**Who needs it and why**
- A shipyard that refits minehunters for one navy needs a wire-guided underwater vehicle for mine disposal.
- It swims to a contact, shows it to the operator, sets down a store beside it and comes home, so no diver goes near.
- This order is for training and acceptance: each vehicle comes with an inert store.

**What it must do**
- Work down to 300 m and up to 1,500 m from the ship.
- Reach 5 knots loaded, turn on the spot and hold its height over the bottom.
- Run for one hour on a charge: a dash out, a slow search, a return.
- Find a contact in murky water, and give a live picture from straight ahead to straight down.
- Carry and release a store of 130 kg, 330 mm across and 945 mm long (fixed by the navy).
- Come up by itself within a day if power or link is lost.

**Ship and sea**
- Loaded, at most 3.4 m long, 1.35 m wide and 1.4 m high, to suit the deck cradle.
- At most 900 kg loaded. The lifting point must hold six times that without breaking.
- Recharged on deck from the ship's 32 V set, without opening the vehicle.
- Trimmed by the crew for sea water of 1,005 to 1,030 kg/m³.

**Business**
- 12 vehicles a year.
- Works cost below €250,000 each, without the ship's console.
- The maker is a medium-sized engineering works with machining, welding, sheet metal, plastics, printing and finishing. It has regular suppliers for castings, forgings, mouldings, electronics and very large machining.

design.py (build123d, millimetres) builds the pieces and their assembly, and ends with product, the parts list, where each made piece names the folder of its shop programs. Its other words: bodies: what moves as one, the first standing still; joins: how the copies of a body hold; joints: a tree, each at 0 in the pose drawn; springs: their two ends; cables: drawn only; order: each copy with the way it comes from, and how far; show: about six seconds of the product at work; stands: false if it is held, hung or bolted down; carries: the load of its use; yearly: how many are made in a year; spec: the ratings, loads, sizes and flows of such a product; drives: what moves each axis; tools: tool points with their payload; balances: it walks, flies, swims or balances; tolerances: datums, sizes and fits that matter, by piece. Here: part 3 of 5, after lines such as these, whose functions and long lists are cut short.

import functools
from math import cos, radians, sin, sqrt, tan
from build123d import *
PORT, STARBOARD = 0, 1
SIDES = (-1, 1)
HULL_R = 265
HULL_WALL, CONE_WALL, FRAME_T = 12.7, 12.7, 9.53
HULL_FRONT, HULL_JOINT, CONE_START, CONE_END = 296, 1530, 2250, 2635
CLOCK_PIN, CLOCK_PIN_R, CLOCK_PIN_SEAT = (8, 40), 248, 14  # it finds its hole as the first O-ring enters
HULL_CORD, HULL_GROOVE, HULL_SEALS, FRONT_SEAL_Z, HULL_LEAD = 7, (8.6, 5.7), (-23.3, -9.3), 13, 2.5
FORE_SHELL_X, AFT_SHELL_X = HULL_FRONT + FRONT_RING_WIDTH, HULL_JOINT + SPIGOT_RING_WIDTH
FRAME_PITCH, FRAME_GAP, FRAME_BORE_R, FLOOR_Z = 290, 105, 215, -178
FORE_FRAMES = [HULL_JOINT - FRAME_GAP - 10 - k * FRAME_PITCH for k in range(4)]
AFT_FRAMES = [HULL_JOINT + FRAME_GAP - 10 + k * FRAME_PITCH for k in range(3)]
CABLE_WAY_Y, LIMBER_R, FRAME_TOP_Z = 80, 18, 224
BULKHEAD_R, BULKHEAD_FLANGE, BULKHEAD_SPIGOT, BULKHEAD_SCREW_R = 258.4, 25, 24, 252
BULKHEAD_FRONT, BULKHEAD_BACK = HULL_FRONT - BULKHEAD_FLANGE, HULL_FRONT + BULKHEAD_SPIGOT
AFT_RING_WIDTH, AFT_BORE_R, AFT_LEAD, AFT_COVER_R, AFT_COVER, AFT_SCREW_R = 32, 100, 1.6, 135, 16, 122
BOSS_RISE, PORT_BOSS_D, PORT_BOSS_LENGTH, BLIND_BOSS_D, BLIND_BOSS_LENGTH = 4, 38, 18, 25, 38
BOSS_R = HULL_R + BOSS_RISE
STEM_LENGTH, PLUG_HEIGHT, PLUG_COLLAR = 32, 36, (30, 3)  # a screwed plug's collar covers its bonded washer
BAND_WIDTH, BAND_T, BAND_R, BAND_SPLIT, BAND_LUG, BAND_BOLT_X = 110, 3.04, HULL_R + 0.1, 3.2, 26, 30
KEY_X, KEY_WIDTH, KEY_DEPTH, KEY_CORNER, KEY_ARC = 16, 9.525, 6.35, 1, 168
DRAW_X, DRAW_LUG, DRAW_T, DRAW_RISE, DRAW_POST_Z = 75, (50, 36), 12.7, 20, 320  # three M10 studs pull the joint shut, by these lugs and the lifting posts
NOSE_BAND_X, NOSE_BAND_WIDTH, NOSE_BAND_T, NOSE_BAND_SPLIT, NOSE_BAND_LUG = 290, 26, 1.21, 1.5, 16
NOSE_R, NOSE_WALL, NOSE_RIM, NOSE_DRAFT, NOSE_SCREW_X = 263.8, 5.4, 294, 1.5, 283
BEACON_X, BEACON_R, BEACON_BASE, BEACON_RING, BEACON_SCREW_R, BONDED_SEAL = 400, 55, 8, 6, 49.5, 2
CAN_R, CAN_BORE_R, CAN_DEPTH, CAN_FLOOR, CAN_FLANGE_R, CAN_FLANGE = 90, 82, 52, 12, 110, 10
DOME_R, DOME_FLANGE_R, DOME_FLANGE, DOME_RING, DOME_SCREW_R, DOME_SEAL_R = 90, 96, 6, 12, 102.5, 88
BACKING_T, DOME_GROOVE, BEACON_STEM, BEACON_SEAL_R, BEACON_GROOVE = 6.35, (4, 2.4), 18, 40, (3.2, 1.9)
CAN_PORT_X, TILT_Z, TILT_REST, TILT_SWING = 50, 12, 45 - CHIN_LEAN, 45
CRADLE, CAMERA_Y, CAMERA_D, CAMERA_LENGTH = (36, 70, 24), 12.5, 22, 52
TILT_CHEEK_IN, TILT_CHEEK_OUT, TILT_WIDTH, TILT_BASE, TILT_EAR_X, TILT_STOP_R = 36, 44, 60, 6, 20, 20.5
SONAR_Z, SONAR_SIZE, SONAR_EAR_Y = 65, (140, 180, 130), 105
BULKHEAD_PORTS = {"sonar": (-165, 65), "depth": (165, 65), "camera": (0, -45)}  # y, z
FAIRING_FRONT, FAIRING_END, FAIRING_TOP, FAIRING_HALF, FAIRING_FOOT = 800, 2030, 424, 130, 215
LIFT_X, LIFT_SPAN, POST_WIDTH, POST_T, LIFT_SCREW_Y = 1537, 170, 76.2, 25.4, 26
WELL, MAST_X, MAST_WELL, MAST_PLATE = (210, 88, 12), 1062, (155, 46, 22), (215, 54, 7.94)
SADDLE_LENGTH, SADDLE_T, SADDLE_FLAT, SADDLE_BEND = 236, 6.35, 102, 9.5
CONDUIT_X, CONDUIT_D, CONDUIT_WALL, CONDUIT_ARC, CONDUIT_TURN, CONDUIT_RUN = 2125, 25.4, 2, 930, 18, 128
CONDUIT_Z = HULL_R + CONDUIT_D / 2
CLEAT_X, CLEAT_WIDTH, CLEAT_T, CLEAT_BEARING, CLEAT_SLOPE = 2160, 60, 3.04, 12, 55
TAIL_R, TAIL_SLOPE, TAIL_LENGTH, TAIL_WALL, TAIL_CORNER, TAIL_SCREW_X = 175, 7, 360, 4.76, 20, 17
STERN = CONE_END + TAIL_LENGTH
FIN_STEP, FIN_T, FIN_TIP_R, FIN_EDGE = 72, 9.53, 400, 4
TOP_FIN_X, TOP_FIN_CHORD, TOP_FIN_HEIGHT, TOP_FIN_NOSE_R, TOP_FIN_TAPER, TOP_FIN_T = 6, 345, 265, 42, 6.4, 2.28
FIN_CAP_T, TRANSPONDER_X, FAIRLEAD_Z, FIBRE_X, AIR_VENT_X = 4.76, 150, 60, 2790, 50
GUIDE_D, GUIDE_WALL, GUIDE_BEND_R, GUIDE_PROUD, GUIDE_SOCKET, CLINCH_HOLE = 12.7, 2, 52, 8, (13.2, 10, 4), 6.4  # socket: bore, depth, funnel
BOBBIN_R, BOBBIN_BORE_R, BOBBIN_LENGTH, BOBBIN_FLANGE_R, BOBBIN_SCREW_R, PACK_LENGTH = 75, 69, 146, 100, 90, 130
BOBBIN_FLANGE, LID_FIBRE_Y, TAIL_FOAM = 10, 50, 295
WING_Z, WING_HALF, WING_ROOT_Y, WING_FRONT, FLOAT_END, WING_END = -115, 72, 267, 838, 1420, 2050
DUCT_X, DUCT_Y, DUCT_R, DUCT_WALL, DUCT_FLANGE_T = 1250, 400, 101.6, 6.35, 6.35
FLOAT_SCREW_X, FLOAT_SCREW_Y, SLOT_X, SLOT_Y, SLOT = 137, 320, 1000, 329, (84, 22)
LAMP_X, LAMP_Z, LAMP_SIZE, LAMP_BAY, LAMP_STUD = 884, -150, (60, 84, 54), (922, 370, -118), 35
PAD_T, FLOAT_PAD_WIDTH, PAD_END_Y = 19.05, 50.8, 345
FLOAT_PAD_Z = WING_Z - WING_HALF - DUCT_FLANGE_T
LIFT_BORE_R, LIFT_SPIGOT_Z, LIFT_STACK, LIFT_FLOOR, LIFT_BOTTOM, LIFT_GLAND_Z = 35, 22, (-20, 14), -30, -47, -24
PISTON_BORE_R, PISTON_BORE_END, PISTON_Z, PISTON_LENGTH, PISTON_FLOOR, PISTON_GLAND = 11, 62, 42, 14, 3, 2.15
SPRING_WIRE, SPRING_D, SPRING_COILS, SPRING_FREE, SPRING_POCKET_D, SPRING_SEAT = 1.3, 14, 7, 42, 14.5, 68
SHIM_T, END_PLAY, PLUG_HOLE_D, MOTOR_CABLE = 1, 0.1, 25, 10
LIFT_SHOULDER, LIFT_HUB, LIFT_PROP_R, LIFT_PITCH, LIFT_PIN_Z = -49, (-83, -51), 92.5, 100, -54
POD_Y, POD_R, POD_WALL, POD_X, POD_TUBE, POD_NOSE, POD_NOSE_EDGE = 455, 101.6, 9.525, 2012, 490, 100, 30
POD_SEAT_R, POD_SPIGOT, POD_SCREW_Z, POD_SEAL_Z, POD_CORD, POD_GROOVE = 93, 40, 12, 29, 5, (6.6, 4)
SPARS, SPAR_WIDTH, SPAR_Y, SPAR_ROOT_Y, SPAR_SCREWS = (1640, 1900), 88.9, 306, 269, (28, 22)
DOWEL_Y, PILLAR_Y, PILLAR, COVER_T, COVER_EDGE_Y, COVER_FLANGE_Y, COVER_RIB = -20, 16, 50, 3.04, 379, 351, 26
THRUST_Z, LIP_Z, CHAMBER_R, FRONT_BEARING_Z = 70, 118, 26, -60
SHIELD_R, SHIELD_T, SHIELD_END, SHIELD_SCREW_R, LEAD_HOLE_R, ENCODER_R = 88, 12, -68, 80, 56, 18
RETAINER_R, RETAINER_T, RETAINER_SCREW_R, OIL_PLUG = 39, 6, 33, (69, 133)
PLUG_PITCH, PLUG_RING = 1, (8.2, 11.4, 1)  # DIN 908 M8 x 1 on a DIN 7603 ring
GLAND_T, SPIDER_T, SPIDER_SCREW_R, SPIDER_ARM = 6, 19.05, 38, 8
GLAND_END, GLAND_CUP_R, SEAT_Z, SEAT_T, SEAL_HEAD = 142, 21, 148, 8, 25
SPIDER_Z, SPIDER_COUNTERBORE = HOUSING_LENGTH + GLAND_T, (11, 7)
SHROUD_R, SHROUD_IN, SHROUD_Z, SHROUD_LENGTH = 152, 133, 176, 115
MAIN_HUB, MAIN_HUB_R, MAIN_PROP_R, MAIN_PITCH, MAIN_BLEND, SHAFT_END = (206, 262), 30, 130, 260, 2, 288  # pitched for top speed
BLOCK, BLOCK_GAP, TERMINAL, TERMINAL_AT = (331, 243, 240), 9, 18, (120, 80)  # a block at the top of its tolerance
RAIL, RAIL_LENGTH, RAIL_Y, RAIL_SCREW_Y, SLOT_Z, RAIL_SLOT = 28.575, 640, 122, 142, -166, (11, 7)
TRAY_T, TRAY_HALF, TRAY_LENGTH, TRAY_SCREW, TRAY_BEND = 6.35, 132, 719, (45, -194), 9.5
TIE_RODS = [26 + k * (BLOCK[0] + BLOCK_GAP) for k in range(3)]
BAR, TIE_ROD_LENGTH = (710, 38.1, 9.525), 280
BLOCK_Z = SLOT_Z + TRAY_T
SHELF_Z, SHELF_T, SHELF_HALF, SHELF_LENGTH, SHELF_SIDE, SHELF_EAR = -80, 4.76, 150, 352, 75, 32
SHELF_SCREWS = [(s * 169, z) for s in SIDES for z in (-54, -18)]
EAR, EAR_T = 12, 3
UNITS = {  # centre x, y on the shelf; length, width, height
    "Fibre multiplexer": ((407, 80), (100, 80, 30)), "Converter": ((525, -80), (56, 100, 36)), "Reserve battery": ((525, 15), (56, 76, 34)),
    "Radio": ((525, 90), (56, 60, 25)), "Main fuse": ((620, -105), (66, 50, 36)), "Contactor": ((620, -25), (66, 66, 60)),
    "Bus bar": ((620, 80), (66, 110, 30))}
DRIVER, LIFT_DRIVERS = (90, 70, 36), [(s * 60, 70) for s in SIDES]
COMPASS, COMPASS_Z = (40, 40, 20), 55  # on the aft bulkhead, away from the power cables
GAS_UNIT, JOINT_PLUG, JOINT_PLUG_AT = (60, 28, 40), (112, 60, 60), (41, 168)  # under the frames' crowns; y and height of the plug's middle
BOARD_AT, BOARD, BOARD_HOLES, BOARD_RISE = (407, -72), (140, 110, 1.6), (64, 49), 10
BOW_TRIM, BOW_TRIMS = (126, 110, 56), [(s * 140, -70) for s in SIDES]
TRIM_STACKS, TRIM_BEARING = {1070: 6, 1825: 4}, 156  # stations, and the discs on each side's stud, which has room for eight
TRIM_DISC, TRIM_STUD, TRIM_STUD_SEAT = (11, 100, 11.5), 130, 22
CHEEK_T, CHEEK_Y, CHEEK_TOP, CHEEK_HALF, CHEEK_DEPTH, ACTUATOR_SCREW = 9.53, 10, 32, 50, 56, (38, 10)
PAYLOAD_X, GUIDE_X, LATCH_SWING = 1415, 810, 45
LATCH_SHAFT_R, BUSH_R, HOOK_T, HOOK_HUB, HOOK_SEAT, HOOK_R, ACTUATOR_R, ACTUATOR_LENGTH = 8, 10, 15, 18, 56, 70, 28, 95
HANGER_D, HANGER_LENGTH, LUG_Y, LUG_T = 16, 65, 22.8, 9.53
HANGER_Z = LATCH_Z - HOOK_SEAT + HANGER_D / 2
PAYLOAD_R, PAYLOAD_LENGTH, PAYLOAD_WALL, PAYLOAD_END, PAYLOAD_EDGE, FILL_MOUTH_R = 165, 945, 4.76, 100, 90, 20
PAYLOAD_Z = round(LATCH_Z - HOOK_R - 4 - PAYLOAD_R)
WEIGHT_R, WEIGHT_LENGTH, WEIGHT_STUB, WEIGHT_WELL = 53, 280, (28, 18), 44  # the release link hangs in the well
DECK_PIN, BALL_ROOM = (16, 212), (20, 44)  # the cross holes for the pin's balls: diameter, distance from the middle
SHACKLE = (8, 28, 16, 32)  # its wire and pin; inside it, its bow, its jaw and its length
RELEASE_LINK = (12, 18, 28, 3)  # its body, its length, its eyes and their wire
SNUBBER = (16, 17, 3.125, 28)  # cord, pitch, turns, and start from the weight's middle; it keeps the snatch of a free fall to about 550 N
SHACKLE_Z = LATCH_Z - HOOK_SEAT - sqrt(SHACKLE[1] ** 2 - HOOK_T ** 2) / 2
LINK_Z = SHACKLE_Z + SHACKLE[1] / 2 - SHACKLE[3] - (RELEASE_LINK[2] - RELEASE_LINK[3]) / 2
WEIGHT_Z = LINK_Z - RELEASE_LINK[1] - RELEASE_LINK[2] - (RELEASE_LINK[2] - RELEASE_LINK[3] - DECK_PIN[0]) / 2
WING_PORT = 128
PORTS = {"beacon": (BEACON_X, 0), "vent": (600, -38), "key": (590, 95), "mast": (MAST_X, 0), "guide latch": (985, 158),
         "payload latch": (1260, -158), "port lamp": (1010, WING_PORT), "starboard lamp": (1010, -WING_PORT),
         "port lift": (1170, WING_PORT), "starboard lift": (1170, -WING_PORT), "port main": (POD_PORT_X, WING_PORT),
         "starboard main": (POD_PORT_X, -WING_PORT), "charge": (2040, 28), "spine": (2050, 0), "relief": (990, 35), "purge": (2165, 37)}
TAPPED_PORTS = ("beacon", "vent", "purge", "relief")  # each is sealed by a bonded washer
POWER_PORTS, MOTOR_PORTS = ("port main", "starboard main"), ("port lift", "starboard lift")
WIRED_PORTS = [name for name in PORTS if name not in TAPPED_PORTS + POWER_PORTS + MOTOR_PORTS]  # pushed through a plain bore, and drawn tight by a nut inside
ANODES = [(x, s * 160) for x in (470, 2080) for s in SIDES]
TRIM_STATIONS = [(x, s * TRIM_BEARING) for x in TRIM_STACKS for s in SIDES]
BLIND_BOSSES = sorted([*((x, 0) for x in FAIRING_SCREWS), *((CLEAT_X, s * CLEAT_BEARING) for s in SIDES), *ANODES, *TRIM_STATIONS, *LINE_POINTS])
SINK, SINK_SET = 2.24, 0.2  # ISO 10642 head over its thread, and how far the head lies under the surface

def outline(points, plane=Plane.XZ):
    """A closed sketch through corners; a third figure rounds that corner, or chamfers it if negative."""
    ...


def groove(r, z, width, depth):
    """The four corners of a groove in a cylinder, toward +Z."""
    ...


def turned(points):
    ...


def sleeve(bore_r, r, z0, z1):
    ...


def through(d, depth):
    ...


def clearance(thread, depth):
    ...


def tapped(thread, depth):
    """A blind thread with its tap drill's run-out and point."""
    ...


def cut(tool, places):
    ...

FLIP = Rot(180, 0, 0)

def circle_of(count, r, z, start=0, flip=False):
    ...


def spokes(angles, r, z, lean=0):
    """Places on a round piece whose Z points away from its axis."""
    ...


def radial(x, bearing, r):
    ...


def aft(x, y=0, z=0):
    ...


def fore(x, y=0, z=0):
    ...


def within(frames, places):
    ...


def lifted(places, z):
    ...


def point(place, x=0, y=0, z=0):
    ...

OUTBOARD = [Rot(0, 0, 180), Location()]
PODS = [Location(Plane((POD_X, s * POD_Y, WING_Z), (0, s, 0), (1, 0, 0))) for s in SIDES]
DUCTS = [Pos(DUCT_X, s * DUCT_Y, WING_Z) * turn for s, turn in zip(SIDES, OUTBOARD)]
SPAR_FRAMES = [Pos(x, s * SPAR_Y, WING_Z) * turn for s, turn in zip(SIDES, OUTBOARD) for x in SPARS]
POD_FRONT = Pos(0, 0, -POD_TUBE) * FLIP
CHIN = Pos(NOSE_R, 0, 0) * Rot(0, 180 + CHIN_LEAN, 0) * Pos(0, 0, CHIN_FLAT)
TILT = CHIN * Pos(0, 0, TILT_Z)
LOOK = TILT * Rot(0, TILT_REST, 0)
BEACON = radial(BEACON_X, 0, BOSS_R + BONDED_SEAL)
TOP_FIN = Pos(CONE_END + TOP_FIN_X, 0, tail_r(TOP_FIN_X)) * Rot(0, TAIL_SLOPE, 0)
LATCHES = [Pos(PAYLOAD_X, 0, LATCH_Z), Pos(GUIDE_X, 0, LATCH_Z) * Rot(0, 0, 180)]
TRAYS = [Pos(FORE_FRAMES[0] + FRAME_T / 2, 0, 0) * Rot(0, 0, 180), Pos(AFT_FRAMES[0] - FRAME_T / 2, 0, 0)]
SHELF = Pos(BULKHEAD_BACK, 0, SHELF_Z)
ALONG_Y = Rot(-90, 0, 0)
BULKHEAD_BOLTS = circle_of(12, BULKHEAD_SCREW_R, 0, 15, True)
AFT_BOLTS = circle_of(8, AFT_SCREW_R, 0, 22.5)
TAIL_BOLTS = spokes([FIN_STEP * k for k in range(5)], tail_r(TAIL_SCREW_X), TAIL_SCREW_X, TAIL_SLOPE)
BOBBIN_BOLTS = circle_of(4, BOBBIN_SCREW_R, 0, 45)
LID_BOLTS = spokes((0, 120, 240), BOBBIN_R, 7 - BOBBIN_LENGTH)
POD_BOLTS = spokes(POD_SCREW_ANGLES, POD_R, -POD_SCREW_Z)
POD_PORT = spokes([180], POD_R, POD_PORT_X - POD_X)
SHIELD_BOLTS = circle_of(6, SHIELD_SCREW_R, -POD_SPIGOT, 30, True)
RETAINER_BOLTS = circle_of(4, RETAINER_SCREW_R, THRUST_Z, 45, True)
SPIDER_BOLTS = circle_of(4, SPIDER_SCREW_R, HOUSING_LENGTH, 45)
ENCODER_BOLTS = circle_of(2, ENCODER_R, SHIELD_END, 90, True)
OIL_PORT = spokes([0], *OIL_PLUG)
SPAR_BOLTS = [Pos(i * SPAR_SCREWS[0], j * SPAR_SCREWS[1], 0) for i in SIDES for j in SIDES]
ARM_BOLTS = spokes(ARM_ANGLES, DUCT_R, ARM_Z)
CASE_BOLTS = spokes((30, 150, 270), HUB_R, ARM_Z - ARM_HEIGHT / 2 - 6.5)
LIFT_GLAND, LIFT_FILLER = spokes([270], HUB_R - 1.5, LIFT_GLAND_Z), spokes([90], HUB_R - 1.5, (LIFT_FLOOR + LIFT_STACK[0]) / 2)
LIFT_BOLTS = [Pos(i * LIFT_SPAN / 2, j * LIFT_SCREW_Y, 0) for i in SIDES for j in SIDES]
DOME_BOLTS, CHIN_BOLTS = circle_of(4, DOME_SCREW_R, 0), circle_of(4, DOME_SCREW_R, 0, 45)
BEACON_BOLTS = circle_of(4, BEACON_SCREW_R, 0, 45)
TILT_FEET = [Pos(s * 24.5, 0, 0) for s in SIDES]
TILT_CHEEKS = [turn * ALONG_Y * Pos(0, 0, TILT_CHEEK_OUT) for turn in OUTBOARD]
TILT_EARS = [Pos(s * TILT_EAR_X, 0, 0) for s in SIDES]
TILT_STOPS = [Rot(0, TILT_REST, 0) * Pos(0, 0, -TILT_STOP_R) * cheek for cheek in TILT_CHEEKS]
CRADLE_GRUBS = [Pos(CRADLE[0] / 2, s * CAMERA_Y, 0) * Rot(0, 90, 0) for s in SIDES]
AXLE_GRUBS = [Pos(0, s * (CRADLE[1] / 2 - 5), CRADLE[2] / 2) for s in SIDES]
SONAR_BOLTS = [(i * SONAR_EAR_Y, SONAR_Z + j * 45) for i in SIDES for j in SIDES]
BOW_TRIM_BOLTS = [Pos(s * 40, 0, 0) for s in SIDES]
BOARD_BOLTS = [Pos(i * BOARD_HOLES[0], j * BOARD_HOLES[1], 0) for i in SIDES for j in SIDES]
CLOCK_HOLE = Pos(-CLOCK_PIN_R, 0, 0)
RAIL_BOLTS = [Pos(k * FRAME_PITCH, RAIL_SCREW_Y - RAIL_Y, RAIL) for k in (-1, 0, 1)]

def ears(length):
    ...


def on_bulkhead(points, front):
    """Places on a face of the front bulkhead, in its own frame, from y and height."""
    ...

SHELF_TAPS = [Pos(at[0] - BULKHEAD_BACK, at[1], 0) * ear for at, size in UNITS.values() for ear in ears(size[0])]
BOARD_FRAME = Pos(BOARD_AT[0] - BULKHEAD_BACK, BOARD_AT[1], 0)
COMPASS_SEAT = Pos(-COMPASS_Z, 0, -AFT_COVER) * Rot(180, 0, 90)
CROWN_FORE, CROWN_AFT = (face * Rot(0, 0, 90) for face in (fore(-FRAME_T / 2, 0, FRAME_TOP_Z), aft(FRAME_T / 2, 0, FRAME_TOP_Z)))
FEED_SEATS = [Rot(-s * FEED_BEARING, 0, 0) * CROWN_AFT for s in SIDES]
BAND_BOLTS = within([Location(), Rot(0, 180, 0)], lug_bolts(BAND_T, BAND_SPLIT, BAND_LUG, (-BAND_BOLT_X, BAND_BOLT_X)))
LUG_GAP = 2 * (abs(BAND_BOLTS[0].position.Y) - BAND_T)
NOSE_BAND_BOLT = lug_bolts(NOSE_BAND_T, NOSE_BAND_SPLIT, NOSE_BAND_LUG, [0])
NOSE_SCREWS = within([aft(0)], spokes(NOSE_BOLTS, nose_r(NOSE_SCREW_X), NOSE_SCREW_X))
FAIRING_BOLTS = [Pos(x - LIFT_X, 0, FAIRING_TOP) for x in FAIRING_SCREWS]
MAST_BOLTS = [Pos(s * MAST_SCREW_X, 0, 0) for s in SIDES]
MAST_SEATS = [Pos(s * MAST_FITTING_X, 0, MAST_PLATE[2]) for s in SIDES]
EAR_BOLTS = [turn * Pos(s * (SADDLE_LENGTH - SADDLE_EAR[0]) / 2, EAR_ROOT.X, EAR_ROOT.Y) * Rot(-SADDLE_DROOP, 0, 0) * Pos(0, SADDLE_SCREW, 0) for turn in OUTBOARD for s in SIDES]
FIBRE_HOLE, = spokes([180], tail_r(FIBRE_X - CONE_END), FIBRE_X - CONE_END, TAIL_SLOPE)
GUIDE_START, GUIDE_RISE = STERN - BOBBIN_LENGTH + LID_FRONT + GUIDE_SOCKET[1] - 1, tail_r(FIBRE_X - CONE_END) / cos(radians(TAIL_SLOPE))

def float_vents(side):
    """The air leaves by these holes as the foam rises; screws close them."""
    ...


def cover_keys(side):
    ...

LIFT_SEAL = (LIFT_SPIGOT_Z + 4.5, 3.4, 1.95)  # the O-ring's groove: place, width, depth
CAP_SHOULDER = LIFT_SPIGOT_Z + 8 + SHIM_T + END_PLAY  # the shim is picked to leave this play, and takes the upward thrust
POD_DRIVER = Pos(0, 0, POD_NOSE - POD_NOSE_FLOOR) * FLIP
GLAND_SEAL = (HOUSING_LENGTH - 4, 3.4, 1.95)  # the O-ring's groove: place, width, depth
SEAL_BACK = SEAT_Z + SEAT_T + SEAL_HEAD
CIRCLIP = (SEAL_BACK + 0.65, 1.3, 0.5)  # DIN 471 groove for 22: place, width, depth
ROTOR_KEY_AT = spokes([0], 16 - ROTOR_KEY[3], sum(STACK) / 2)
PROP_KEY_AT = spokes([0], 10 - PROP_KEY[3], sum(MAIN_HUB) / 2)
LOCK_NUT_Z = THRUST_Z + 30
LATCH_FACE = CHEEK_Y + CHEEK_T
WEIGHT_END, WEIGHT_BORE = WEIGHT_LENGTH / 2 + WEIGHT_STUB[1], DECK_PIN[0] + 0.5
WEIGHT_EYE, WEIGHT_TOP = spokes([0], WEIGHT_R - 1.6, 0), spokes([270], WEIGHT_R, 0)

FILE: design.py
BALL_HOLES = [hole for s in SIDES for hole in spokes([270], WEIGHT_R, s * BALL_ROOM[1])]


def make_guide_weight():
    """One pin, from either end, joins it to the release link's lower eye. Pinned or on its rope, it hangs on that link and the guide latch alone."""
    half, stub = WEIGHT_LENGTH / 2, WEIGHT_STUB[0] / 2
    end = [(WEIGHT_BORE / 2, WEIGHT_END, -0.5), (stub, WEIGHT_END, -1), (stub, half), (WEIGHT_R, half, -4)]
    with BuildPart() as part:
        revolve(outline(end + [(r, -z, *edge) for r, z, *edge in reversed(end)]), Axis.Z)
        cut(through(WEIGHT_WELL, 2 * WEIGHT_R + 1), WEIGHT_TOP)
        cut(through(BALL_ROOM[0], 2 * WEIGHT_R + 1), BALL_HOLES)
        cut(sleeve(0, 13, 0, 3), WEIGHT_EYE)
        cut(tapped(10, 19), WEIGHT_EYE)
    return part.part


PAYLOAD_SHELL = PAYLOAD_LENGTH - 2 * PAYLOAD_END


def make_dummy_shell():
    with BuildPart() as part:
        with BuildSketch(Plane.YZ):
            Circle(PAYLOAD_R)
            Circle(PAYLOAD_R - PAYLOAD_WALL, mode=Mode.SUBTRACT)
        extrude(amount=PAYLOAD_SHELL)
    return part.part


def make_dummy_end():
    t = PAYLOAD_WALL
    with BuildPart() as part:
        revolve(outline([(FILL_MOUTH_R, 0), (PAYLOAD_R, 0, PAYLOAD_EDGE), (PAYLOAD_R, PAYLOAD_END), (PAYLOAD_R - t, PAYLOAD_END), (PAYLOAD_R - t, t, PAYLOAD_EDGE - t), (FILL_MOUTH_R, t)]), Axis.Z)
    return part.part


def make_dummy_cap():
    """Welded into a pouring mouth when the concrete has dried, so that it takes up no water."""
    return sleeve(0, FILL_MOUTH_R - 0.2, 0, PAYLOAD_WALL)


def make_dummy_lug():
    foot = PAYLOAD_Z + sqrt(PAYLOAD_R ** 2 - LUG_Y ** 2) + 0.1 - HANGER_Z
    with BuildPart() as part:
        with BuildSketch(Plane.XZ):
            add(outline([(-45, foot), (45, foot), (16, 18, 12), (-16, 18, 12)], Plane.XY))
            Circle(HANGER_D / 2 + 0.25, mode=Mode.SUBTRACT)
        extrude(amount=LUG_T / 2, both=True)
    return part.part


# ---------------------------------------------------------------- bought parts
HEADS = {3: (5.5, 2.5), 4: (7, 3), 5: (8.5, 4), 6: (10, 5), 8: (13, 6), 10: (16, 8), 12: (18, 10)}  # ISO 4762 head and key
NUTS, THIN_NUTS = {8: (13, 9.2), 5: (8, 6.2), 10: (16, 11.4), 12: (18, 14.4), 16: (24, 19.6)}, {12: (18, 6), 20: (30, 10), 24: (36, 12)}
WASHERS, LARGE_WASHER = {8: (8.4, 16, 1.6), 10: (10.5, 20, 2), 16: (17, 30, 3)}, (10.5, 30, 2.5)
BEARINGS = {"7205": (25, 52, 15), "6205": (25, 52, 15), "6001": (12, 28, 8), "686": (6, 13, 5)}
GEARBOX, POT, SHAFT_STUB, ENCODER_T = (26, 34, 20), (22, 12), 18, 6
TILT_MOTOR, TILT_STAGE = (19, 47), 8  # the motor's diameter and reach from the worm's middle, and the length of its planetary stage
ACTUATOR_GLAND, LIFT_GLAND_HEIGHT, JACKET_END, EYE = (-ACTUATOR_R - 15, 0, ACTUATOR_LENGTH - 14), 18, 4, (17.5, 5, 22)
FLASHER, AERIAL, TRANSPONDER, ANODE, PROBE = (36, 75), (16, 100), (44, 62), (70, 22, 5), (54, 20, 10)
POD_PROBE, POD_PROBE_Z = (60, 20, 2), -150


def hexagon(across, z0, z1):
    with BuildPart() as part:
        with BuildSketch(Plane.XY.offset(z0)):
            RegularPolygon(across / 2, 6, major_radius=False)
        extrude(amount=z1 - z0)
    return part.part


def shank(d, length):
    return [(0, -length), (d / 2, -length, -min(0.1 * d, 0.6))]


def threaded_rod(d, length):
    return turned([*shank(d, length), (d / 2, 0, -0.6), (0, 0)])


def socket_screw(d, length, head, key, top):
    with BuildPart() as part:
        revolve(outline([*shank(d, length), *head, (0, top)]), Axis.Z)
        add(hexagon(key, top - 0.45 * d, top), mode=Mode.SUBTRACT)
    return part.part


def cap_screw(d, length):
    head, key = HEADS[d]
    return socket_screw(d, length, [(d / 2, 0), (head / 2, 0), (head / 2, d, -0.1 * d)], key, d)


def shoulder_screw():
    r = HANGER_D / 2
    return socket_screw(12, HANGER_LENGTH + 18, [(6, -HANGER_LENGTH), (r, -HANGER_LENGTH, -0.5), (r, 0), (12, 0), (12, 11, -1)], 8, 11)


def sunk_screw(d, length):
    return socket_screw(d, length, [(d / 2, (1 - SINK) * d / 2), (SINK * d / 2, 0)], round(0.64 * d * 2) / 2, 0)


def button_screw(d, length):
    return socket_screw(d, length, [(d / 2, 0), (0.875 * d, 0), (0.875 * d, 0.1 * d), (0.7 * d, 0.38 * d), (0.4 * d, 0.55 * d)], round(0.64 * d), 0.55 * d)


def set_screw(d, length):
    return socket_screw(d, length, [(d / 2, 0)], d / 2, 0)


def tapping_screw(d, length):
    return turned([(0, -length), (0.4, -length), (d / 2, 0.8 * d - length), (d / 2, 0), (4, 0), (4, 3.5, 1.4), (0, 3.5)])


def hex_body(across, height, d, stem, *tops):
    """A hexagon with a threaded stem under it and round steps (diameter, height) over it."""
    with BuildPart() as part:
        add(hexagon(across, 0, height))
        add(turned([*shank(d, stem), (d / 2, 0), (0, 0)]))
        for top_d, top in tops:
            add(turned([(0, height), (top_d / 2, height), (top_d / 2, top, -1), (0, top)]))
    return part.part


def collared_plug(across, height, stem, *tops):
    with BuildPart() as part:
        add(hex_body(across, height, 20, stem, *tops))
        add(sleeve(0, PLUG_COLLAR[0] / 2, 0, PLUG_COLLAR[1]))
    return part.part


def bonded_washer():
    return sleeve(10.3, 14, 0, BONDED_SEAL)


def lock_nut(d):
    across, height = NUTS[d]
    with BuildPart() as part:
        add(hexagon(across, 0, 0.75 * height))
        add(sleeve(0, 0.47 * across, 0, height))
        add(sleeve(0, d / 2, 0, height), mode=Mode.SUBTRACT)
    return part.part


def clinch_nut():
    return turned([(2.5, -0.9), (CLINCH_HOLE / 2, -0.9), (CLINCH_HOLE / 2, 0), (4.35, 0), (4.35, 2), (2.5, 2)])


def penetrator():
    """The cable's jacket is potted in its head, and the bare cores pass its stem."""
    with BuildPart() as part:
        add(hex_body(15, 6, 12, 5, (14, LIFT_GLAND_HEIGHT)))
        Cylinder(4, 3 * LIFT_GLAND_HEIGHT, mode=Mode.SUBTRACT)
        add(sleeve(0, MOTOR_CABLE / 2 + 0.2, JACKET_END, LIFT_GLAND_HEIGHT), mode=Mode.SUBTRACT)
    return part.part


def thin_nut(d):
    across, height = THIN_NUTS[d]
    with BuildPart() as part:
        add(hexagon(across, 0, height))
        add(sleeve(0, d / 2, 0, height), mode=Mode.SUBTRACT)
    return part.part


def washer(bore, outside, t):
    return sleeve(bore / 2, outside / 2, 0, t)


def pin(d, length):
    return turned([(0, 0), (d / 2, 0, -0.3), (d / 2, length, -0.3), (0, length)])


def spacer(across, height, d, stem):
    with BuildPart() as part:
        add(hex_body(across, height, d, stem))
        cut(through(d, min(2.5 * d, height - 2)), [Pos(0, 0, height)])
    return part.part


def o_ring(bore, cord):
    with BuildPart() as part:
        Torus((bore + cord) / 2, cord / 2)
    return part.part


def inner_ring(size):
    bore, outside, width = BEARINGS[size]
    r, edge = (bore + 0.32 * (outside - bore)) / 2, -bore / 40
    return turned([(bore / 2, 0, edge), (r, 0), *groove(r, width / 2, width / 3, width / 12), (r, width), (bore / 2, width, edge)])

def outer_ring(size):
    bore, outside, width = BEARINGS[size]
    cage, ring, step = (bore + 0.33 * (outside - bore)) / 2, (bore + 0.68 * (outside - bore)) / 2, width / 12
    return turned([(cage, step), (ring, step), (ring, 0), (outside / 2, 0, -bore / 40), (outside / 2, width, -bore / 40), (ring, width), (ring, width - step), (cage, width - step),
                   *groove(cage, width / 2, width / 3 - 0.16, step)[::-1]])


def stator(bore_r, r, stack, winding):
    (z0, z1), inner, outer = stack, bore_r + 1.5, 0.91 * r
    return turned([(bore_r, z0), (inner, z0), (inner, z0 - winding, 2), (outer, z0 - winding, 2), (outer, z0), (r, z0), (r, z1), (outer, z1),
                   (outer, z1 + winding, 2), (inner, z1 + winding, 2), (inner, z1), (bore_r, z1)])


def circlip():
    with BuildPart() as part:
        with BuildSketch():
            with Locations((0.6, 0)):
                Circle(12.8)
            with Locations((-12, 0)):
                RectangleRounded(6, 11, 2)
                Rectangle(12, 2.5, mode=Mode.SUBTRACT)
            with Locations([(-12.6, s * 3.3) for s in SIDES]):
                Circle(1, mode=Mode.SUBTRACT)
            Circle(11 - CIRCLIP[2], mode=Mode.SUBTRACT)
        extrude(amount=-1.2)
    return part.part


def keyed_sleeve(bore_r, r, z0, z1, key):
    with BuildPart() as part:
        add(sleeve(bore_r, r, z0, z1))
        with Locations((0, 0, z0)):
            Box(bore_r + key[1] - key[3] + 0.3, key[0], z1 - z0, align=(Align.MIN, Align.CENTER, Align.MIN), mode=Mode.SUBTRACT)
    return part.part


def with_ears(body, length, width, thread, ears_at):
    with BuildPart() as part:
        add(body)
        Box(length, width, EAR_T, align=(Align.CENTER, Align.CENTER, Align.MIN))
        cut(clearance(thread, EAR_T + 1), lifted(ears_at, EAR_T))
    return part.part


def block(size, corner=2):
    with BuildPart() as part:
        with BuildSketch():
            RectangleRounded(*size[:2], corner)
        extrude(amount=size[2])
    return part.part


def boxed_unit(size):
    return with_ears(block(size), size[0] + 2 * EAR, min(size[1] - 8, 40), 4, ears(size[0]))


def battery_block():
    with BuildPart() as part:
        add(block(BLOCK, 8))
        with Locations([(s * TERMINAL_AT[0], TERMINAL_AT[1], BLOCK[2] + TERMINAL / 2) for s in SIDES]):
            Cylinder(10, TERMINAL)
    return part.part


def drilled_block(size, d, holes):
    with BuildPart() as part:
        add(block(size))
        cut(through(d, size[2] + 1), lifted(holes, size[2]))
    return part.part


def frame_connector(size, y, z):
    length = GAS_UNIT[0]
    with BuildPart() as part:
        add(Pos(y, z - FRAME_TOP_Z, 0) * block(size, 6))
        add(Pos(0, -14, 0) * block((length + 2 * EAR, 48, EAR_T), 5))
        cut(clearance(4, EAR_T + 1), lifted(ears(length), EAR_T))
    return part.part


def pod_probe():
    length, width, t = POD_PROBE
    with BuildPart() as part:
        add(sleeve(POD_R - POD_WALL - t, POD_R - POD_WALL, -length / 2, length / 2))
        Box(POD_R, width, length, align=(Align.MIN, Align.CENTER, Align.CENTER), mode=Mode.INTERSECT)
    return part.part


def sonar():
    depth, width, height = SONAR_SIZE
    with BuildPart() as part:
        add(block((height, width, depth), 8))
        fillet(part.faces().sort_by(Axis.Z)[-1].edges(), 6)
        add(block((height, 2 * SONAR_EAR_Y + 20, 6), 8))
        cut(clearance(6, 7), [Pos(z - SONAR_Z, y, 6) for y, z in SONAR_BOLTS])
    return part.part


def straight_connector():
    return hex_body(26, 8, 20, STEM_LENGTH, (22, PLUG_HEIGHT - 10), (14, PLUG_HEIGHT))


def elbow_connector(d, body, arm, reach):
    with BuildPart() as part:
        revolve(outline([*shank(d, STEM_LENGTH), (d / 2, 0), (body / 2, 0), (body / 2, arm + 4, 3), (0, arm + 4)]), Axis.Z)
        with Locations(aft(reach / 2, 0, (arm + 1) / 2)):
            Cylinder(arm / 2, reach)
    return part.part


def key_switch():
    with BuildPart() as part:
        add(hex_body(26, 6, 20, STEM_LENGTH, (22, 12)))
        add(Pos(0, 0, 12) * block((20, 5, 8)))
    return part.part


def dome(r, wall, centre, flange_r, flange):
    with BuildPart() as part:
        with Locations((0, 0, centre)):
            Sphere(r)
        split(bisect_by=Plane.XY)
        add(sleeve(0, flange_r, 0, flange))
        with Locations((0, 0, centre)):
            Sphere(r - wall, mode=Mode.SUBTRACT)
    return part.part


def tilt_unit_case(body):
    with BuildPart() as part:
        add(with_ears(body, 2 * TILT_EAR_X + 8, 10, 3, TILT_EARS))
        add(sleeve(0, 5, 0, 0.5), mode=Mode.SUBTRACT)
        add(sleeve(0, 3.05, 0, 8), mode=Mode.SUBTRACT)
    return part.part


def gearmotor():
    """The motor's 10 mN m give 1.8 N m through a 5:1 planetary stage and a 100:1 worm, 90 and 40 % efficient."""
    with BuildPart() as part:
        add(Pos(0, 5, 0) * block(GEARBOX))
        add(Pos(0, 5, GEARBOX[2] / 2) * ALONG_Y * sleeve(0, TILT_MOTOR[0] / 2, 0, TILT_MOTOR[1] + TILT_STAGE))
    return tilt_unit_case(part.part)


def encoder():
    with BuildPart() as part:
        add(sleeve(0, 23, 0, ENCODER_T))
        cut(clearance(3, ENCODER_T + 1), circle_of(2, ENCODER_R, ENCODER_T, 90))
    return part.part


def actuator():
    flange = ACTUATOR_SCREW[0] + 8
    with BuildPart() as part:
        revolve(outline([(BUSH_R + 4.1, 0), (ACTUATOR_R, 0), (ACTUATOR_R, ACTUATOR_LENGTH, 4), (0, ACTUATOR_LENGTH), (0, 28), (BUSH_R + 4.1, 28)]), Axis.Z)
        with BuildSketch():
            with Locations((0, -ACTUATOR_SCREW[1])):
                SlotOverall(2 * flange, 18)
            Circle(ACTUATOR_R - 1, mode=Mode.SUBTRACT)
        extrude(amount=6)
        cut(clearance(5, 7), [Pos(s * ACTUATOR_SCREW[0], -ACTUATOR_SCREW[1], 6) for s in SIDES])
        add(aft(*ACTUATOR_GLAND) * sleeve(0, 7, 0, 18))
    return part.part


def searchlight():
    rise = LAMP_Z - FLOAT_PAD_Z - LAMP_SIZE[2] / 2
    with BuildPart() as part:
        add(hex_body(27, rise, 10, LAMP_STUD))
        add(Pos(0, 0, rise) * block(LAMP_SIZE, 6))
        cut(through(36, 3), [fore(-LAMP_SIZE[0] / 2, s * 19, LAMP_Z - FLOAT_PAD_Z) for s in SIDES])
    return part.part


def stemmed(d, stem, profile):
    return turned([*shank(d, stem), (d / 2, 0), *profile, (0, profile[-1][1])])


def eye_bolt():
    r, wire, height = EYE
    with BuildPart() as part:
        add(stemmed(10, 17, [(12.5, 0), (12.5, 4), (6, 8)]))
        with Locations((0, 0, height)):
            Torus(r, wire, rotation=(0, 90, 0))
    return part.part


def ball_lock_pin(d, length, neck):
    return stemmed(d, length, [(0.8 * d, 0), (0.8 * d, neck), (d + 2, neck + 4), (d + 2, neck + 10, 2)])


SHACKLE_HALF = SHACKLE[2] / 2 + SHACKLE[0]
SHACKLE_PIN = aft(SHACKLE_HALF, 0, SHACKLE[1] / 2 - SHACKLE[3] - SHACKLE[0] / 2)


def shackle():
    d, bow, jaw, _ = SHACKLE
    with BuildPart() as part:
        Torus((bow + d) / 2, d / 2, rotation=(90, 0, 0))
        add(SHACKLE_PIN * sleeve(0, d + 0.5, -2 * SHACKLE_HALF, 0))
        Box(jaw, 3 * d, 2 * bow, align=(Align.CENTER, Align.CENTER, Align.MAX), mode=Mode.SUBTRACT)
        cut(through(d, 2 * SHACKLE_HALF + 1), [SHACKLE_PIN])
        cut(through(d + 0.4, SHACKLE_HALF), [SHACKLE_PIN])
    return part.part


def snubber_coil():
    cord, pitch, turns, _ = SNUBBER
    return Helix(pitch, pitch * turns, WEIGHT_R + cord / 2)


def snubber():
    """It lies wound on the weight, and runs off as that falls."""
    coil = snubber_coil()
    with BuildPart() as part:
        with BuildSketch(Plane(coil @ 0, z_dir=coil % 0)):
            Circle(SNUBBER[0] / 2)
        sweep(path=coil, is_frenet=True)
    return part.part


def release_link():
    """A pellet between two eyes, which the sea eats through in a set time."""
    d, length, eye, wire = RELEASE_LINK
    with BuildPart() as part:
        with Locations((0, 0, -eye / 2 - length / 2)):
            Cylinder(d / 2, length)
        with Locations((0, 0, 0), (0, 0, -eye - length)):
            Torus(eye / 2, wire / 2, rotation=(0, 90, 0))
    return part.part


def concrete_fill():
    shrinkage = 0.15
    half, t = PAYLOAD_LENGTH / 2, PAYLOAD_WALL + shrinkage
    end = [(0, half - t), (PAYLOAD_R - t, half - t, PAYLOAD_EDGE - t)]
    return turned(end + [(r, -z, *edge) for r, z, *edge in reversed(end)])


# ---------------------------------------------------------------- where each copy stands, from the hull's axis
HERE = [Location()]
FRONT, AFT_COVER_FRAME, TAIL, BOBBIN = aft(HULL_FRONT), aft(CONE_END + AFT_RING_WIDTH), aft(CONE_END), aft(STERN)
SADDLE, MAST, JOINT = Pos(LIFT_X, 0, FAIRING_TOP), Pos(MAST_X, 0, FAIRING_TOP), Pos(HULL_JOINT, 0, 0)
NOSE_BAND = Pos(NOSE_BAND_X, 0, 0) * FLIP
FLOATS = [Pos(DUCT_X, s * DUCT_Y, WING_Z) for s in SIDES]
FAIRING_HOLES = within([Pos(LIFT_X, 0, 0)], FAIRING_BOLTS)
FLOAT_HOLES = [Pos(DUCT_X + i * FLOAT_SCREW_X, s * FLOAT_SCREW_Y, WING_Z + WING_HALF) for s in SIDES for i in SIDES]
COVERS = [Pos(WING_END, s * SPAR_Y, WING_Z) for s in SIDES]
PILLARS = within(SPAR_FRAMES, [Pos(0, PILLAR_Y, PAD_T), Pos(0, PILLAR_Y, -PAD_T) * FLIP])
RAILS = [Pos(frames[1], s * RAIL_Y, FLOOR_Z) * turn for frames in (FORE_FRAMES, AFT_FRAMES) for s, turn in zip(SIDES, OUTBOARD)]
BLOCKS = sorted((Pos(point(tray, x + (BLOCK[0] + BLOCK_GAP) / 2, 0, BLOCK_Z)) for tray in TRAYS for x in TIE_RODS[:2]), key=lambda p: p.position.X)
ROD_FEET = within(TRAYS, [Pos(x, 0, SLOT_Z) for x in TIE_RODS])
BAR_TOP = TRAY_T + BLOCK[2] + BAR[2]
BOW_TRIMS_AT = within([FRONT], on_bulkhead(BOW_TRIMS, True))
TRIM_HOLES = within(BOW_TRIMS_AT, lifted(BOW_TRIM_BOLTS, BOW_TRIM[2]))
TRIM_STUDS = [radial(*station, BOSS_R) for station in TRIM_STATIONS]
TRIM_LAYERS = [[stud * Pos(0, 0, k * TRIM_DISC[2]) for stud, (x, _) in zip(TRIM_STUDS, TRIM_STATIONS) if k < TRIM_STACKS[x]] for k in range(max(TRIM_STACKS.values()))]
TRIM_TOPS = [stud * Pos(0, 0, TRIM_STACKS[x] * TRIM_DISC[2]) for stud, (x, _) in zip(TRIM_STUDS, TRIM_STATIONS)]
LAMPS = [Pos(LAMP_X, s * FLOAT_SCREW_Y, FLOAT_PAD_Z) for s in SIDES]
HANDED_COVERS = [[COVERS[hand], COVERS[1 - hand] * FLIP] for hand in (PORT, STARBOARD)]
PROBE_HOLE = Pos(PROBE[0] / 2 - 7, 0, 0)
PROBES = [fore(x - FRAME_T / 2, *TRAY_SCREW) * PROBE_HOLE.inverse() for x in (FORE_FRAMES[-1], AFT_FRAMES[1])]
POD_PROBES = [pod * Pos(0, 0, POD_PROBE_Z) * Rot(0, 0, -90 * s) for pod, s in zip(PODS, SIDES)]
DETECTOR, DISCONNECT = Pos(FORE_FRAMES[-1], 0, 0) * CROWN_FORE, Pos(FORE_FRAMES[0], 0, 0) * CROWN_AFT
FEEDS = within([Pos(FORE_FRAMES[0], 0, 0)], FEED_SEATS)
CATALYSTS = [Pos(FORE_FRAMES[1], 0, 0) * CROWN_AFT, Pos(AFT_FRAMES[1], 0, 0) * CROWN_FORE]
COMPASS_AT = AFT_COVER_FRAME * COMPASS_SEAT
LIFT_DRIVERS_AT = within([FRONT], on_bulkhead(LIFT_DRIVERS, False))
POD_DRIVERS_AT = within(PODS, [POD_FRONT * POD_DRIVER])
BOARD_PLACE = SHELF * BOARD_FRAME * Pos(0, 0, BOARD_RISE)
FITTINGS = {name: radial(x, bearing, BOSS_R) for name, (x, bearing) in PORTS.items()}
ELBOWS = {name: FITTINGS[name] * Rot(0, 0, 180 if "lamp" in name or "guide" in name else 0) for name in WIRED_PORTS if name not in ("key", "mast", "charge")}
POD_ELBOWS = within(PODS, [POD_PORT[0] * Pos(0, 0, BOSS_RISE) * Rot(0, 0, 180)])
POWER_ELBOWS, WIRED_FITTINGS = [FITTINGS[name] for name in POWER_PORTS] + POD_ELBOWS, [FITTINGS[name] for name in WIRED_PORTS]
MOTOR_ELBOWS = [FITTINGS[name] for name in MOTOR_PORTS]
INSIDE = Pos(0, 0, -PORT_BOSS_LENGTH) * FLIP
OIL_PORTS = within(PODS, OIL_PORT) + within(DUCTS, LIFT_FILLER)
FRONT_FITTINGS = dict(zip(BULKHEAD_PORTS, within([FRONT], on_bulkhead(BULKHEAD_PORTS.values(), True))))
SEALED_PLUGS = [FITTINGS["vent"], FITTINGS["purge"], FITTINGS["relief"], FRONT_FITTINGS["depth"]]
CAN_FITTING, FIBRE_FITTING = CHIN * Pos(CAN_PORT_X, 0, -CAN_DEPTH - CAN_FLOOR) * FLIP, AFT_COVER_FRAME * Pos(0, 0, AFT_COVER)
FIN_TOP = TOP_FIN * Pos(0, 0, TOP_FIN_HEIGHT)
FIN_BOSS, FIBRE_WAY = FIN_TOP * Pos(TRANSPONDER_X, 0, FIN_CAP_T), TAIL * FIBRE_HOLE
FAIRLEAD = TOP_FIN * aft(TOP_FIN_CHORD + 0.3, 0, FAIRLEAD_Z)
LATCH_AXLES, ACTUATORS = within(LATCHES, [ALONG_Y]), within(LATCHES, [ALONG_Y * Pos(0, 0, LATCH_FACE)])
HANGER = Pos(PAYLOAD_X, 0, HANGER_Z) * ALONG_Y
WEIGHT = Pos(GUIDE_X, 0, WEIGHT_Z) * ALONG_Y
BOW, LINK = (Pos(GUIDE_X, 0, z) * Rot(0, 0, 90) for z in (SHACKLE_Z, LINK_Z))
COIL = WEIGHT * FLIP * Pos(0, 0, SNUBBER[3]) * Rot(0, 0, 45)
DUMMY_ENDS = [aft(PAYLOAD_X - PAYLOAD_LENGTH / 2, 0, PAYLOAD_Z), fore(PAYLOAD_X + PAYLOAD_LENGTH / 2, 0, PAYLOAD_Z)]
TILT_UNITS = within([TILT], TILT_CHEEKS)
LIFT_BEARINGS = within(DUCTS, [Pos(0, 0, LIFT_FLOOR - 8), Pos(0, 0, LIFT_SPIGOT_Z)])
THRUST_BEARINGS = within(PODS, [Pos(0, 0, THRUST_Z + k * BEARINGS["7205"][2]) for k in range(2)])


def seated(holes):
    return lifted(holes, -SINK_SET)


def face_seal(cord, floor):
    """Where an O-ring lies on the floor of a face groove."""
    return Pos(0, 0, floor + cord / 2)


AT = {
    # pressure hull
    "Forward shell": [Pos(FORE_SHELL_X, 0, 0)], "Aft shell": [Pos(AFT_SHELL_X, 0, 0)], "Hull cone": [fore(CONE_END)],
    "Ring frame": [Pos(x, 0, 0) for x in FORE_FRAMES + AFT_FRAMES], "Front ring": [FRONT], "Socket ring": [aft(HULL_JOINT)],
    "Spigot ring": [aft(HULL_JOINT)], "Aft ring": [TAIL], "Front bulkhead": [FRONT], "Aft bulkhead": [AFT_COVER_FRAME],
    "Port boss": lifted([FITTINGS[name] for name in TAPPED_PORTS], -BOSS_RISE) + [FIN_BOSS], "Blind boss": [radial(*boss, HULL_R) for boss in BLIND_BOSSES],
    "Connector boss": lifted(WIRED_FITTINGS, -BOSS_RISE), "Power boss": lifted(POWER_ELBOWS + MOTOR_ELBOWS, -BOSS_RISE),
    "Draw lug": [radial(HULL_JOINT + i * DRAW_X, s * WING_PORT, HULL_R) for i in SIDES for s in SIDES],
    "Clocking pin": [aft(HULL_JOINT + CLOCK_PIN_SEAT) * CLOCK_HOLE * FLIP],
    "Band half": [JOINT, JOINT * Rot(0, 0, 180)], "Nose band": [NOSE_BAND],
    "Band key": [turn * aft(s * KEY_X) * Rot(0, 0, -90 - KEY_ARC / 2) for turn in (JOINT, JOINT * Rot(0, 0, 180)) for s in SIDES],
    "Band bolt": within([JOINT], BAND_BOLTS), "Band nut": within([JOINT], [bolt * Pos(0, 0, -2 * abs(bolt.position.Y)) * FLIP for bolt in BAND_BOLTS]),
    "Band spacer": within([JOINT], lifted(BAND_BOLTS, -BAND_T - LUG_GAP)), "Nose band bolt": within([NOSE_BAND], NOSE_BAND_BOLT),
    "Nose band nut": [NOSE_BAND * bolt * Pos(0, 0, -2 * abs(bolt.position.Y)) * FLIP for bolt in NOSE_BAND_BOLT],
    "Joint O-ring": [aft(HULL_JOINT + z) for z in HULL_SEALS], "Front O-ring": lifted([FRONT], FRONT_SEAL_Z),
    "Aft O-ring": [AFT_COVER_FRAME * Pos(0, 0, -AFT_COVER / 2)],
    "Front bulkhead screw": within([FRONT], lifted(BULKHEAD_BOLTS, BULKHEAD_FLANGE)), "Aft bulkhead screw": within([AFT_COVER_FRAME], lifted(AFT_BOLTS, AFT_COVER)),
    "Elbow connector": [*ELBOWS.values()], "Connector nut": within(WIRED_FITTINGS, [INSIDE]), "Power connector": POWER_ELBOWS, "Motor connector": MOTOR_ELBOWS,
    "Power connector nut": within(POWER_ELBOWS + MOTOR_ELBOWS, [INSIDE]),
    "Straight connector": [FITTINGS["mast"], FRONT_FITTINGS["sonar"], FRONT_FITTINGS["camera"], CAN_FITTING, FIBRE_FITTING],
    "Plug seal": SEALED_PLUGS, "Air coupling": lifted(SEALED_PLUGS[:2], BONDED_SEAL), "Relief valve": lifted([FITTINGS["relief"]], BONDED_SEAL),
    "Key switch": [FITTINGS["key"]], "Charging socket": [FITTINGS["charge"]], "Depth sensor": lifted([FRONT_FITTINGS["depth"]], BONDED_SEAL),
    "Anode": [radial(*anode, BOSS_R) for anode in ANODES], "Anode screw, thread lock": [radial(*anode, BOSS_R + ANODE[2]) for anode in ANODES],
    # battery and electronics
    "Rail": RAILS, "Rail screw, thread lock": within(RAILS, RAIL_BOLTS), "Tray": TRAYS, "Battery block": BLOCKS,
    "Tray screw": within(TRAYS, [fore(-TRAY_T, s * TRAY_SCREW[0], TRAY_SCREW[1]) for s in SIDES]),
    "Hold-down bar": within(TRAYS, [Pos(TIE_RODS[1], 0, BLOCK_Z + BLOCK[2])]), "Tie rod": lifted(ROD_FEET, TIE_ROD_LENGTH - 11),
    "Tie rod nut": within(ROD_FEET, [FLIP, Pos(0, 0, BAR_TOP)]),
    "Bow trim weight": BOW_TRIMS_AT, "Trim sleeve": TRIM_HOLES, "Bow trim screw, thread lock": lifted(TRIM_HOLES, LARGE_WASHER[2]),
    "Trim stud, thread lock": lifted(TRIM_STUDS, TRIM_STUD - TRIM_STUD_SEAT), "Trim disc": sum(TRIM_LAYERS, []), "Trim washer": TRIM_TOPS, "Trim nut": lifted(TRIM_TOPS, LARGE_WASHER[2]),
    "Leak probe": PROBES, "Probe screw": within(PROBES, lifted([PROBE_HOLE], PROBE[2])), "Pod leak probe": POD_PROBES,
    "Hydrogen detector": [DETECTOR], "Hydrogen catalyst": CATALYSTS, "Joint connector": [DISCONNECT], "Feed connector": FEEDS, "Compass": [COMPASS_AT],
    "Frame unit screw, thread lock": within([DETECTOR, DISCONNECT, *CATALYSTS, *FEEDS], lifted(ears(GAS_UNIT[0]), EAR_T)),
    "Compass screw, thread lock": within([COMPASS_AT], lifted(ears(COMPASS[0]), EAR_T)),
    "Shelf": [SHELF], "Shelf screw, thread lock": [aft(BULKHEAD_BACK + SHELF_T, y, z) for y, z in SHELF_SCREWS],
    **{name: [Pos(*at, SHELF_Z)] for name, (at, size) in UNITS.items()}, "Unit screw, thread lock": within([SHELF], lifted(SHELF_TAPS, EAR_T)),
    "Vertical driver": LIFT_DRIVERS_AT, "Main driver": POD_DRIVERS_AT, "Driver screw, thread lock": within(LIFT_DRIVERS_AT + POD_DRIVERS_AT, lifted(ears(DRIVER[0]), EAR_T)),
    "Controller board": [BOARD_PLACE], "Board spacer": within([BOARD_PLACE], lifted(BOARD_BOLTS, -BOARD_RISE)),
    "Board screw": within([BOARD_PLACE], lifted(BOARD_BOLTS, BOARD[2])),
    # nose, beacon and chin camera
    "Sonar": within([FRONT], on_bulkhead([(0, SONAR_Z)], True)), "Sonar screw": within([FRONT], lifted(on_bulkhead(SONAR_BOLTS, True), 6)),
    "Nose cap": HERE, "Nose screw": seated(NOSE_SCREWS), "Backing ring": [CHIN * Pos(0, 0, -NOSE_WALL)], "Camera can": [CHIN],
    "Camera dome": [CHIN * Pos(0, 0, CAN_FLANGE)], "Dome ring": [CHIN * Pos(0, 0, CAN_FLANGE)], "Dome O-ring": [CHIN * face_seal(3, CAN_FLANGE - DOME_GROOVE[1])],
    "Dome screw": within([CHIN], lifted(DOME_BOLTS, CAN_FLANGE + DOME_RING)), "Chin screw": within([CHIN], lifted(CHIN_BOLTS, CAN_FLANGE + DOME_RING)),
    "Tilt frame": [TILT], "Tilt frame screw": within([CHIN], lifted(TILT_FEET, TILT_BASE - CAN_DEPTH)), "Camera cradle": [LOOK],
    "Colour camera": [LOOK * Pos(0, -CAMERA_Y, -CAMERA_LENGTH / 2)], "Low-light camera": [LOOK * Pos(0, CAMERA_Y, -CAMERA_LENGTH / 2)],
    "Camera set screw": within([LOOK], lifted(CRADLE_GRUBS, CAMERA_D / 2 + 6 - CRADLE[0] / 2)),
    "Axle set screw": within([LOOK], lifted(AXLE_GRUBS, 3 + 8 - CRADLE[2] / 2)),
    "Tilt bearing outer": lifted(TILT_UNITS, -5), "Tilt bearing inner": lifted(TILT_UNITS, -5), "Tilt stop": within([TILT], lifted(TILT_STOPS, -14)),
    "Potentiometer": TILT_UNITS[:1], "Potentiometer shaft": lifted(TILT_UNITS[:1], -SHAFT_STUB),
    "Tilt gearmotor": TILT_UNITS[1:], "Tilt gearmotor output": lifted(TILT_UNITS[1:], -SHAFT_STUB), "Tilt unit screw": within(TILT_UNITS, lifted(TILT_EARS, EAR_T)),
    "Beacon seal": [FITTINGS["beacon"]], "Beacon base": [BEACON], "Beacon flash": lifted([BEACON], BEACON_BASE), "Beacon dome": lifted([BEACON], BEACON_BASE),
    "Beacon ring": lifted([BEACON], BEACON_BASE), "Beacon O-ring": [BEACON * face_seal(2.5, BEACON_BASE - BEACON_GROOVE[1])],
    "Beacon screw": within([BEACON], seated(lifted(BEACON_BOLTS, BEACON_BASE + BEACON_RING))),
    # dorsal fairing and lifting point
    "Dorsal fairing": [Pos(LIFT_X, 0, 0)], "Fairing foam": [Pos(LIFT_X, 0, 0)],
    "Fairing sleeve": FAIRING_HOLES, "Float sleeve": FLOAT_HOLES, "Through bolt washer": FAIRING_HOLES + FLOAT_HOLES + TRIM_HOLES,
    "Fairing bolt, thread lock": lifted(FAIRING_HOLES, LARGE_WASHER[2]), "Float bolt, thread lock": lifted(FLOAT_HOLES, LARGE_WASHER[2]),
    "Lifting post": [SADDLE * Pos(s * LIFT_SPAN / 2, 0, 0) for s in SIDES], "Lifting saddle": [SADDLE], "Lifting bail": lifted([SADDLE], SADDLE_T),
    "Saddle screw, thread lock": within([SADDLE], lifted(LIFT_BOLTS, SADDLE_T)), "Mast plate": [MAST], "Mast screw": within([MAST], lifted(MAST_BOLTS, MAST_PLATE[2])),
    "Saddle ear screw": within([SADDLE], lifted(EAR_BOLTS, SADDLE_T)),
    "Flasher": [MAST * MAST_SEATS[0]], "Aerial": [MAST * MAST_SEATS[1]], "Mast nut, thread lock": [MAST * seat * Pos(0, 0, -MAST_PLATE[2]) * FLIP for seat in MAST_SEATS],
    # spine and tail
    "Spine conduit": [Pos(CONDUIT_X, 0, CONDUIT_Z)], "Conduit cleat": [Pos(CLEAT_X, 0, 0)],
    "Cleat screw, thread lock": [radial(CLEAT_X, s * CLEAT_BEARING, BOSS_R + CLEAT_T) for s in SIDES],
    "Tail tube": [TAIL], "Tail foam": [TAIL], "Tail screw": within([TAIL], seated(TAIL_BOLTS)), "Plate fin": [radial(CONE_END, FIN_STEP * k, 0) for k in range(1, 5)],
    "Upright fin": [TOP_FIN], "Fin cap": [FIN_TOP], "Fairlead": [FAIRLEAD], "Transponder": lifted([FIN_BOSS], BOSS_RISE),

    "Fibre guide": [Pos(GUIDE_START, 0, 0)], "Bobbin nut": within([BOBBIN], [bolt * Pos(0, 0, -TAIL_WALL) * FLIP for bolt in BOBBIN_BOLTS]),
    "Bobbin can": [BOBBIN], "Bobbin lid": lifted([BOBBIN], -BOBBIN_LENGTH), "Fibre pack": lifted([BOBBIN], -2 - PACK_LENGTH),
    "Bobbin screw, thread lock": within([BOBBIN], lifted(BOBBIN_BOLTS, BOBBIN_FLANGE)), "Bobbin lid screw": within([BOBBIN], seated(LID_BOLTS)),
    # wings and vertical thrusters
    "Port float": FLOATS[:1], "Starboard float": FLOATS[1:], "Port float foam": FLOATS[:1], "Starboard float foam": FLOATS[1:],
    "Float pad": [Pos(x, s * FLOAT_SCREW_Y, FLOAT_PAD_Z) * turn for s, turn in zip(SIDES, OUTBOARD) for x in (DUCT_X - FLOAT_SCREW_X, DUCT_X + FLOAT_SCREW_X)],
    "Lamp pad": [lamp * turn for lamp, turn in zip(LAMPS, OUTBOARD)], "Searchlight": LAMPS, "Lamp washer": within(LAMPS, [Pos(0, 0, -PAD_T) * FLIP]),
    "Lamp nut": within(LAMPS, [Pos(0, 0, -PAD_T - WASHERS[10][2]) * FLIP]), "Float vent screw": [FLOATS[side] * vent for side in (PORT, STARBOARD) for vent in float_vents(side)],
    "Spar pad": SPAR_FRAMES, "Spar": SPAR_FRAMES, "Spar screw": within(SPAR_FRAMES, lifted(SPAR_BOLTS, PAD_T)), "Spar dowel": within(SPAR_FRAMES, [Pos(0, DOWEL_Y, -16)]),
    "Cover pillar": PILLARS, "Cover screw, thread lock": lifted(PILLARS, PILLAR + COVER_T),
    "Left wing cover": HANDED_COVERS[PORT], "Right wing cover": HANDED_COVERS[STARBOARD], "Left wing foam": HANDED_COVERS[PORT], "Right wing foam": HANDED_COVERS[STARBOARD],
    "Wing foam screw": [screw for hand in (PORT, STARBOARD) for screw in within(HANDED_COVERS[hand], cover_keys(hand))],
    "Duct": DUCTS, "Duct flange": lifted(DUCTS, -WING_HALF), "Thruster cap": DUCTS, "Thruster case": DUCTS, "Thruster shaft": DUCTS,
    "Vertical stator": DUCTS, "Vertical rotor": DUCTS, "Vertical bearing outer": LIFT_BEARINGS, "Vertical bearing inner": LIFT_BEARINGS,
    "Vertical shaft seal": lifted(DUCTS, LIFT_FLOOR - 15), "Cap O-ring": lifted(DUCTS, LIFT_SEAL[0]), "Thruster gland": within(DUCTS, LIFT_GLAND),
    "Bearing shim": lifted(DUCTS, CAP_SHOULDER - END_PLAY - SHIM_T), "Compensator spring": lifted(DUCTS, PISTON_Z + PISTON_FLOOR),
    "Compensator piston": lifted(DUCTS, PISTON_Z), "Piston O-ring": lifted(DUCTS, PISTON_Z + PISTON_LENGTH / 2), "Spring seat": lifted(DUCTS, SPRING_SEAT),
    "Case screw": within(DUCTS, seated(CASE_BOLTS)), "Arm screw": within(DUCTS, seated(ARM_BOLTS)),
    "Left vertical propeller": lifted(DUCTS[:1], sum(LIFT_HUB) / 2), "Right vertical propeller": lifted(DUCTS[1:], sum(LIFT_HUB) / 2),
    "Drive pin": within(DUCTS, [aft(-12, 0, LIFT_PIN_Z)]), "Vertical propeller washer": within(DUCTS, [Pos(0, 0, LIFT_HUB[0]) * FLIP]),
    "Thrust washer": lifted(DUCTS, LIFT_HUB[1]), "Vertical propeller nut": within(DUCTS, [Pos(0, 0, LIFT_HUB[0] - WASHERS[8][2]) * FLIP]),
    # pods and main thrusters
    "Pod tube": PODS, "Pod nose": within(PODS, [POD_FRONT]), "Motor housing": PODS, "End shield": PODS, "Bearing retainer": PODS, "Seal gland": PODS,
    "Main shaft": PODS, "Shroud spider": PODS, "Shroud": lifted(PODS, SHROUD_Z), "Main stator": PODS, "Main rotor": PODS,
    "Pod O-ring": lifted(PODS + within(PODS, [POD_FRONT]), -POD_SEAL_Z), "Pod screw": within(PODS + within(PODS, [POD_FRONT]), seated(POD_BOLTS)),
    "Thrust bearing outer": THRUST_BEARINGS, "Thrust bearing inner": THRUST_BEARINGS,
    "Front bearing outer": lifted(PODS, FRONT_BEARING_Z), "Front bearing inner": lifted(PODS, FRONT_BEARING_Z), "Bearing nut": lifted(PODS, LOCK_NUT_Z),
    "Lip seal": lifted(PODS, LIP_Z), "Seal circlip": within(PODS, [Pos(0, 0, SEAL_BACK) * FLIP]), "Face seal head": within(PODS, [Pos(0, 0, SEAL_BACK) * FLIP]),
    "Face seal seat": lifted(PODS, SEAT_Z), "Gland O-ring": lifted(PODS, GLAND_SEAL[0]),
    "Rotor key": within(PODS, ROTOR_KEY_AT), "Propeller key": within(PODS, PROP_KEY_AT), "Oil plug": lifted(OIL_PORTS, PLUG_RING[2]), "Oil plug ring": OIL_PORTS,
    "Encoder magnet": lifted(PODS, SHIELD_END + 1.5), "Encoder": within(PODS, [Pos(0, 0, SHIELD_END) * FLIP]),
    "Encoder screw": within(PODS, lifted(ENCODER_BOLTS, ENCODER_T)), "Shield screw": within(PODS, lifted(SHIELD_BOLTS, SHIELD_T)),
    "Retainer screw": within(PODS, lifted(RETAINER_BOLTS, RETAINER_T)), "Spider screw": within(PODS, lifted(SPIDER_BOLTS, GLAND_T + SPIDER_T - SPIDER_COUNTERBORE[1])),
    "Left main propeller": lifted(PODS[:1], sum(MAIN_HUB) / 2), "Right main propeller": lifted(PODS[1:], sum(MAIN_HUB) / 2),
    "Main propeller washer": lifted(PODS, MAIN_HUB[1]), "Main propeller nut": lifted(PODS, MAIN_HUB[1] + WASHERS[16][2]),
    # latches, guide rope and dummy payload
    "Latch cheek": within(LATCHES, [Pos(0, s * (CHEEK_Y + CHEEK_T / 2), 0) for s in SIDES]),
    "Latch bush": within(LATCHES, [turn * ALONG_Y * Pos(0, 0, CHEEK_Y) * FLIP for turn in OUTBOARD]),
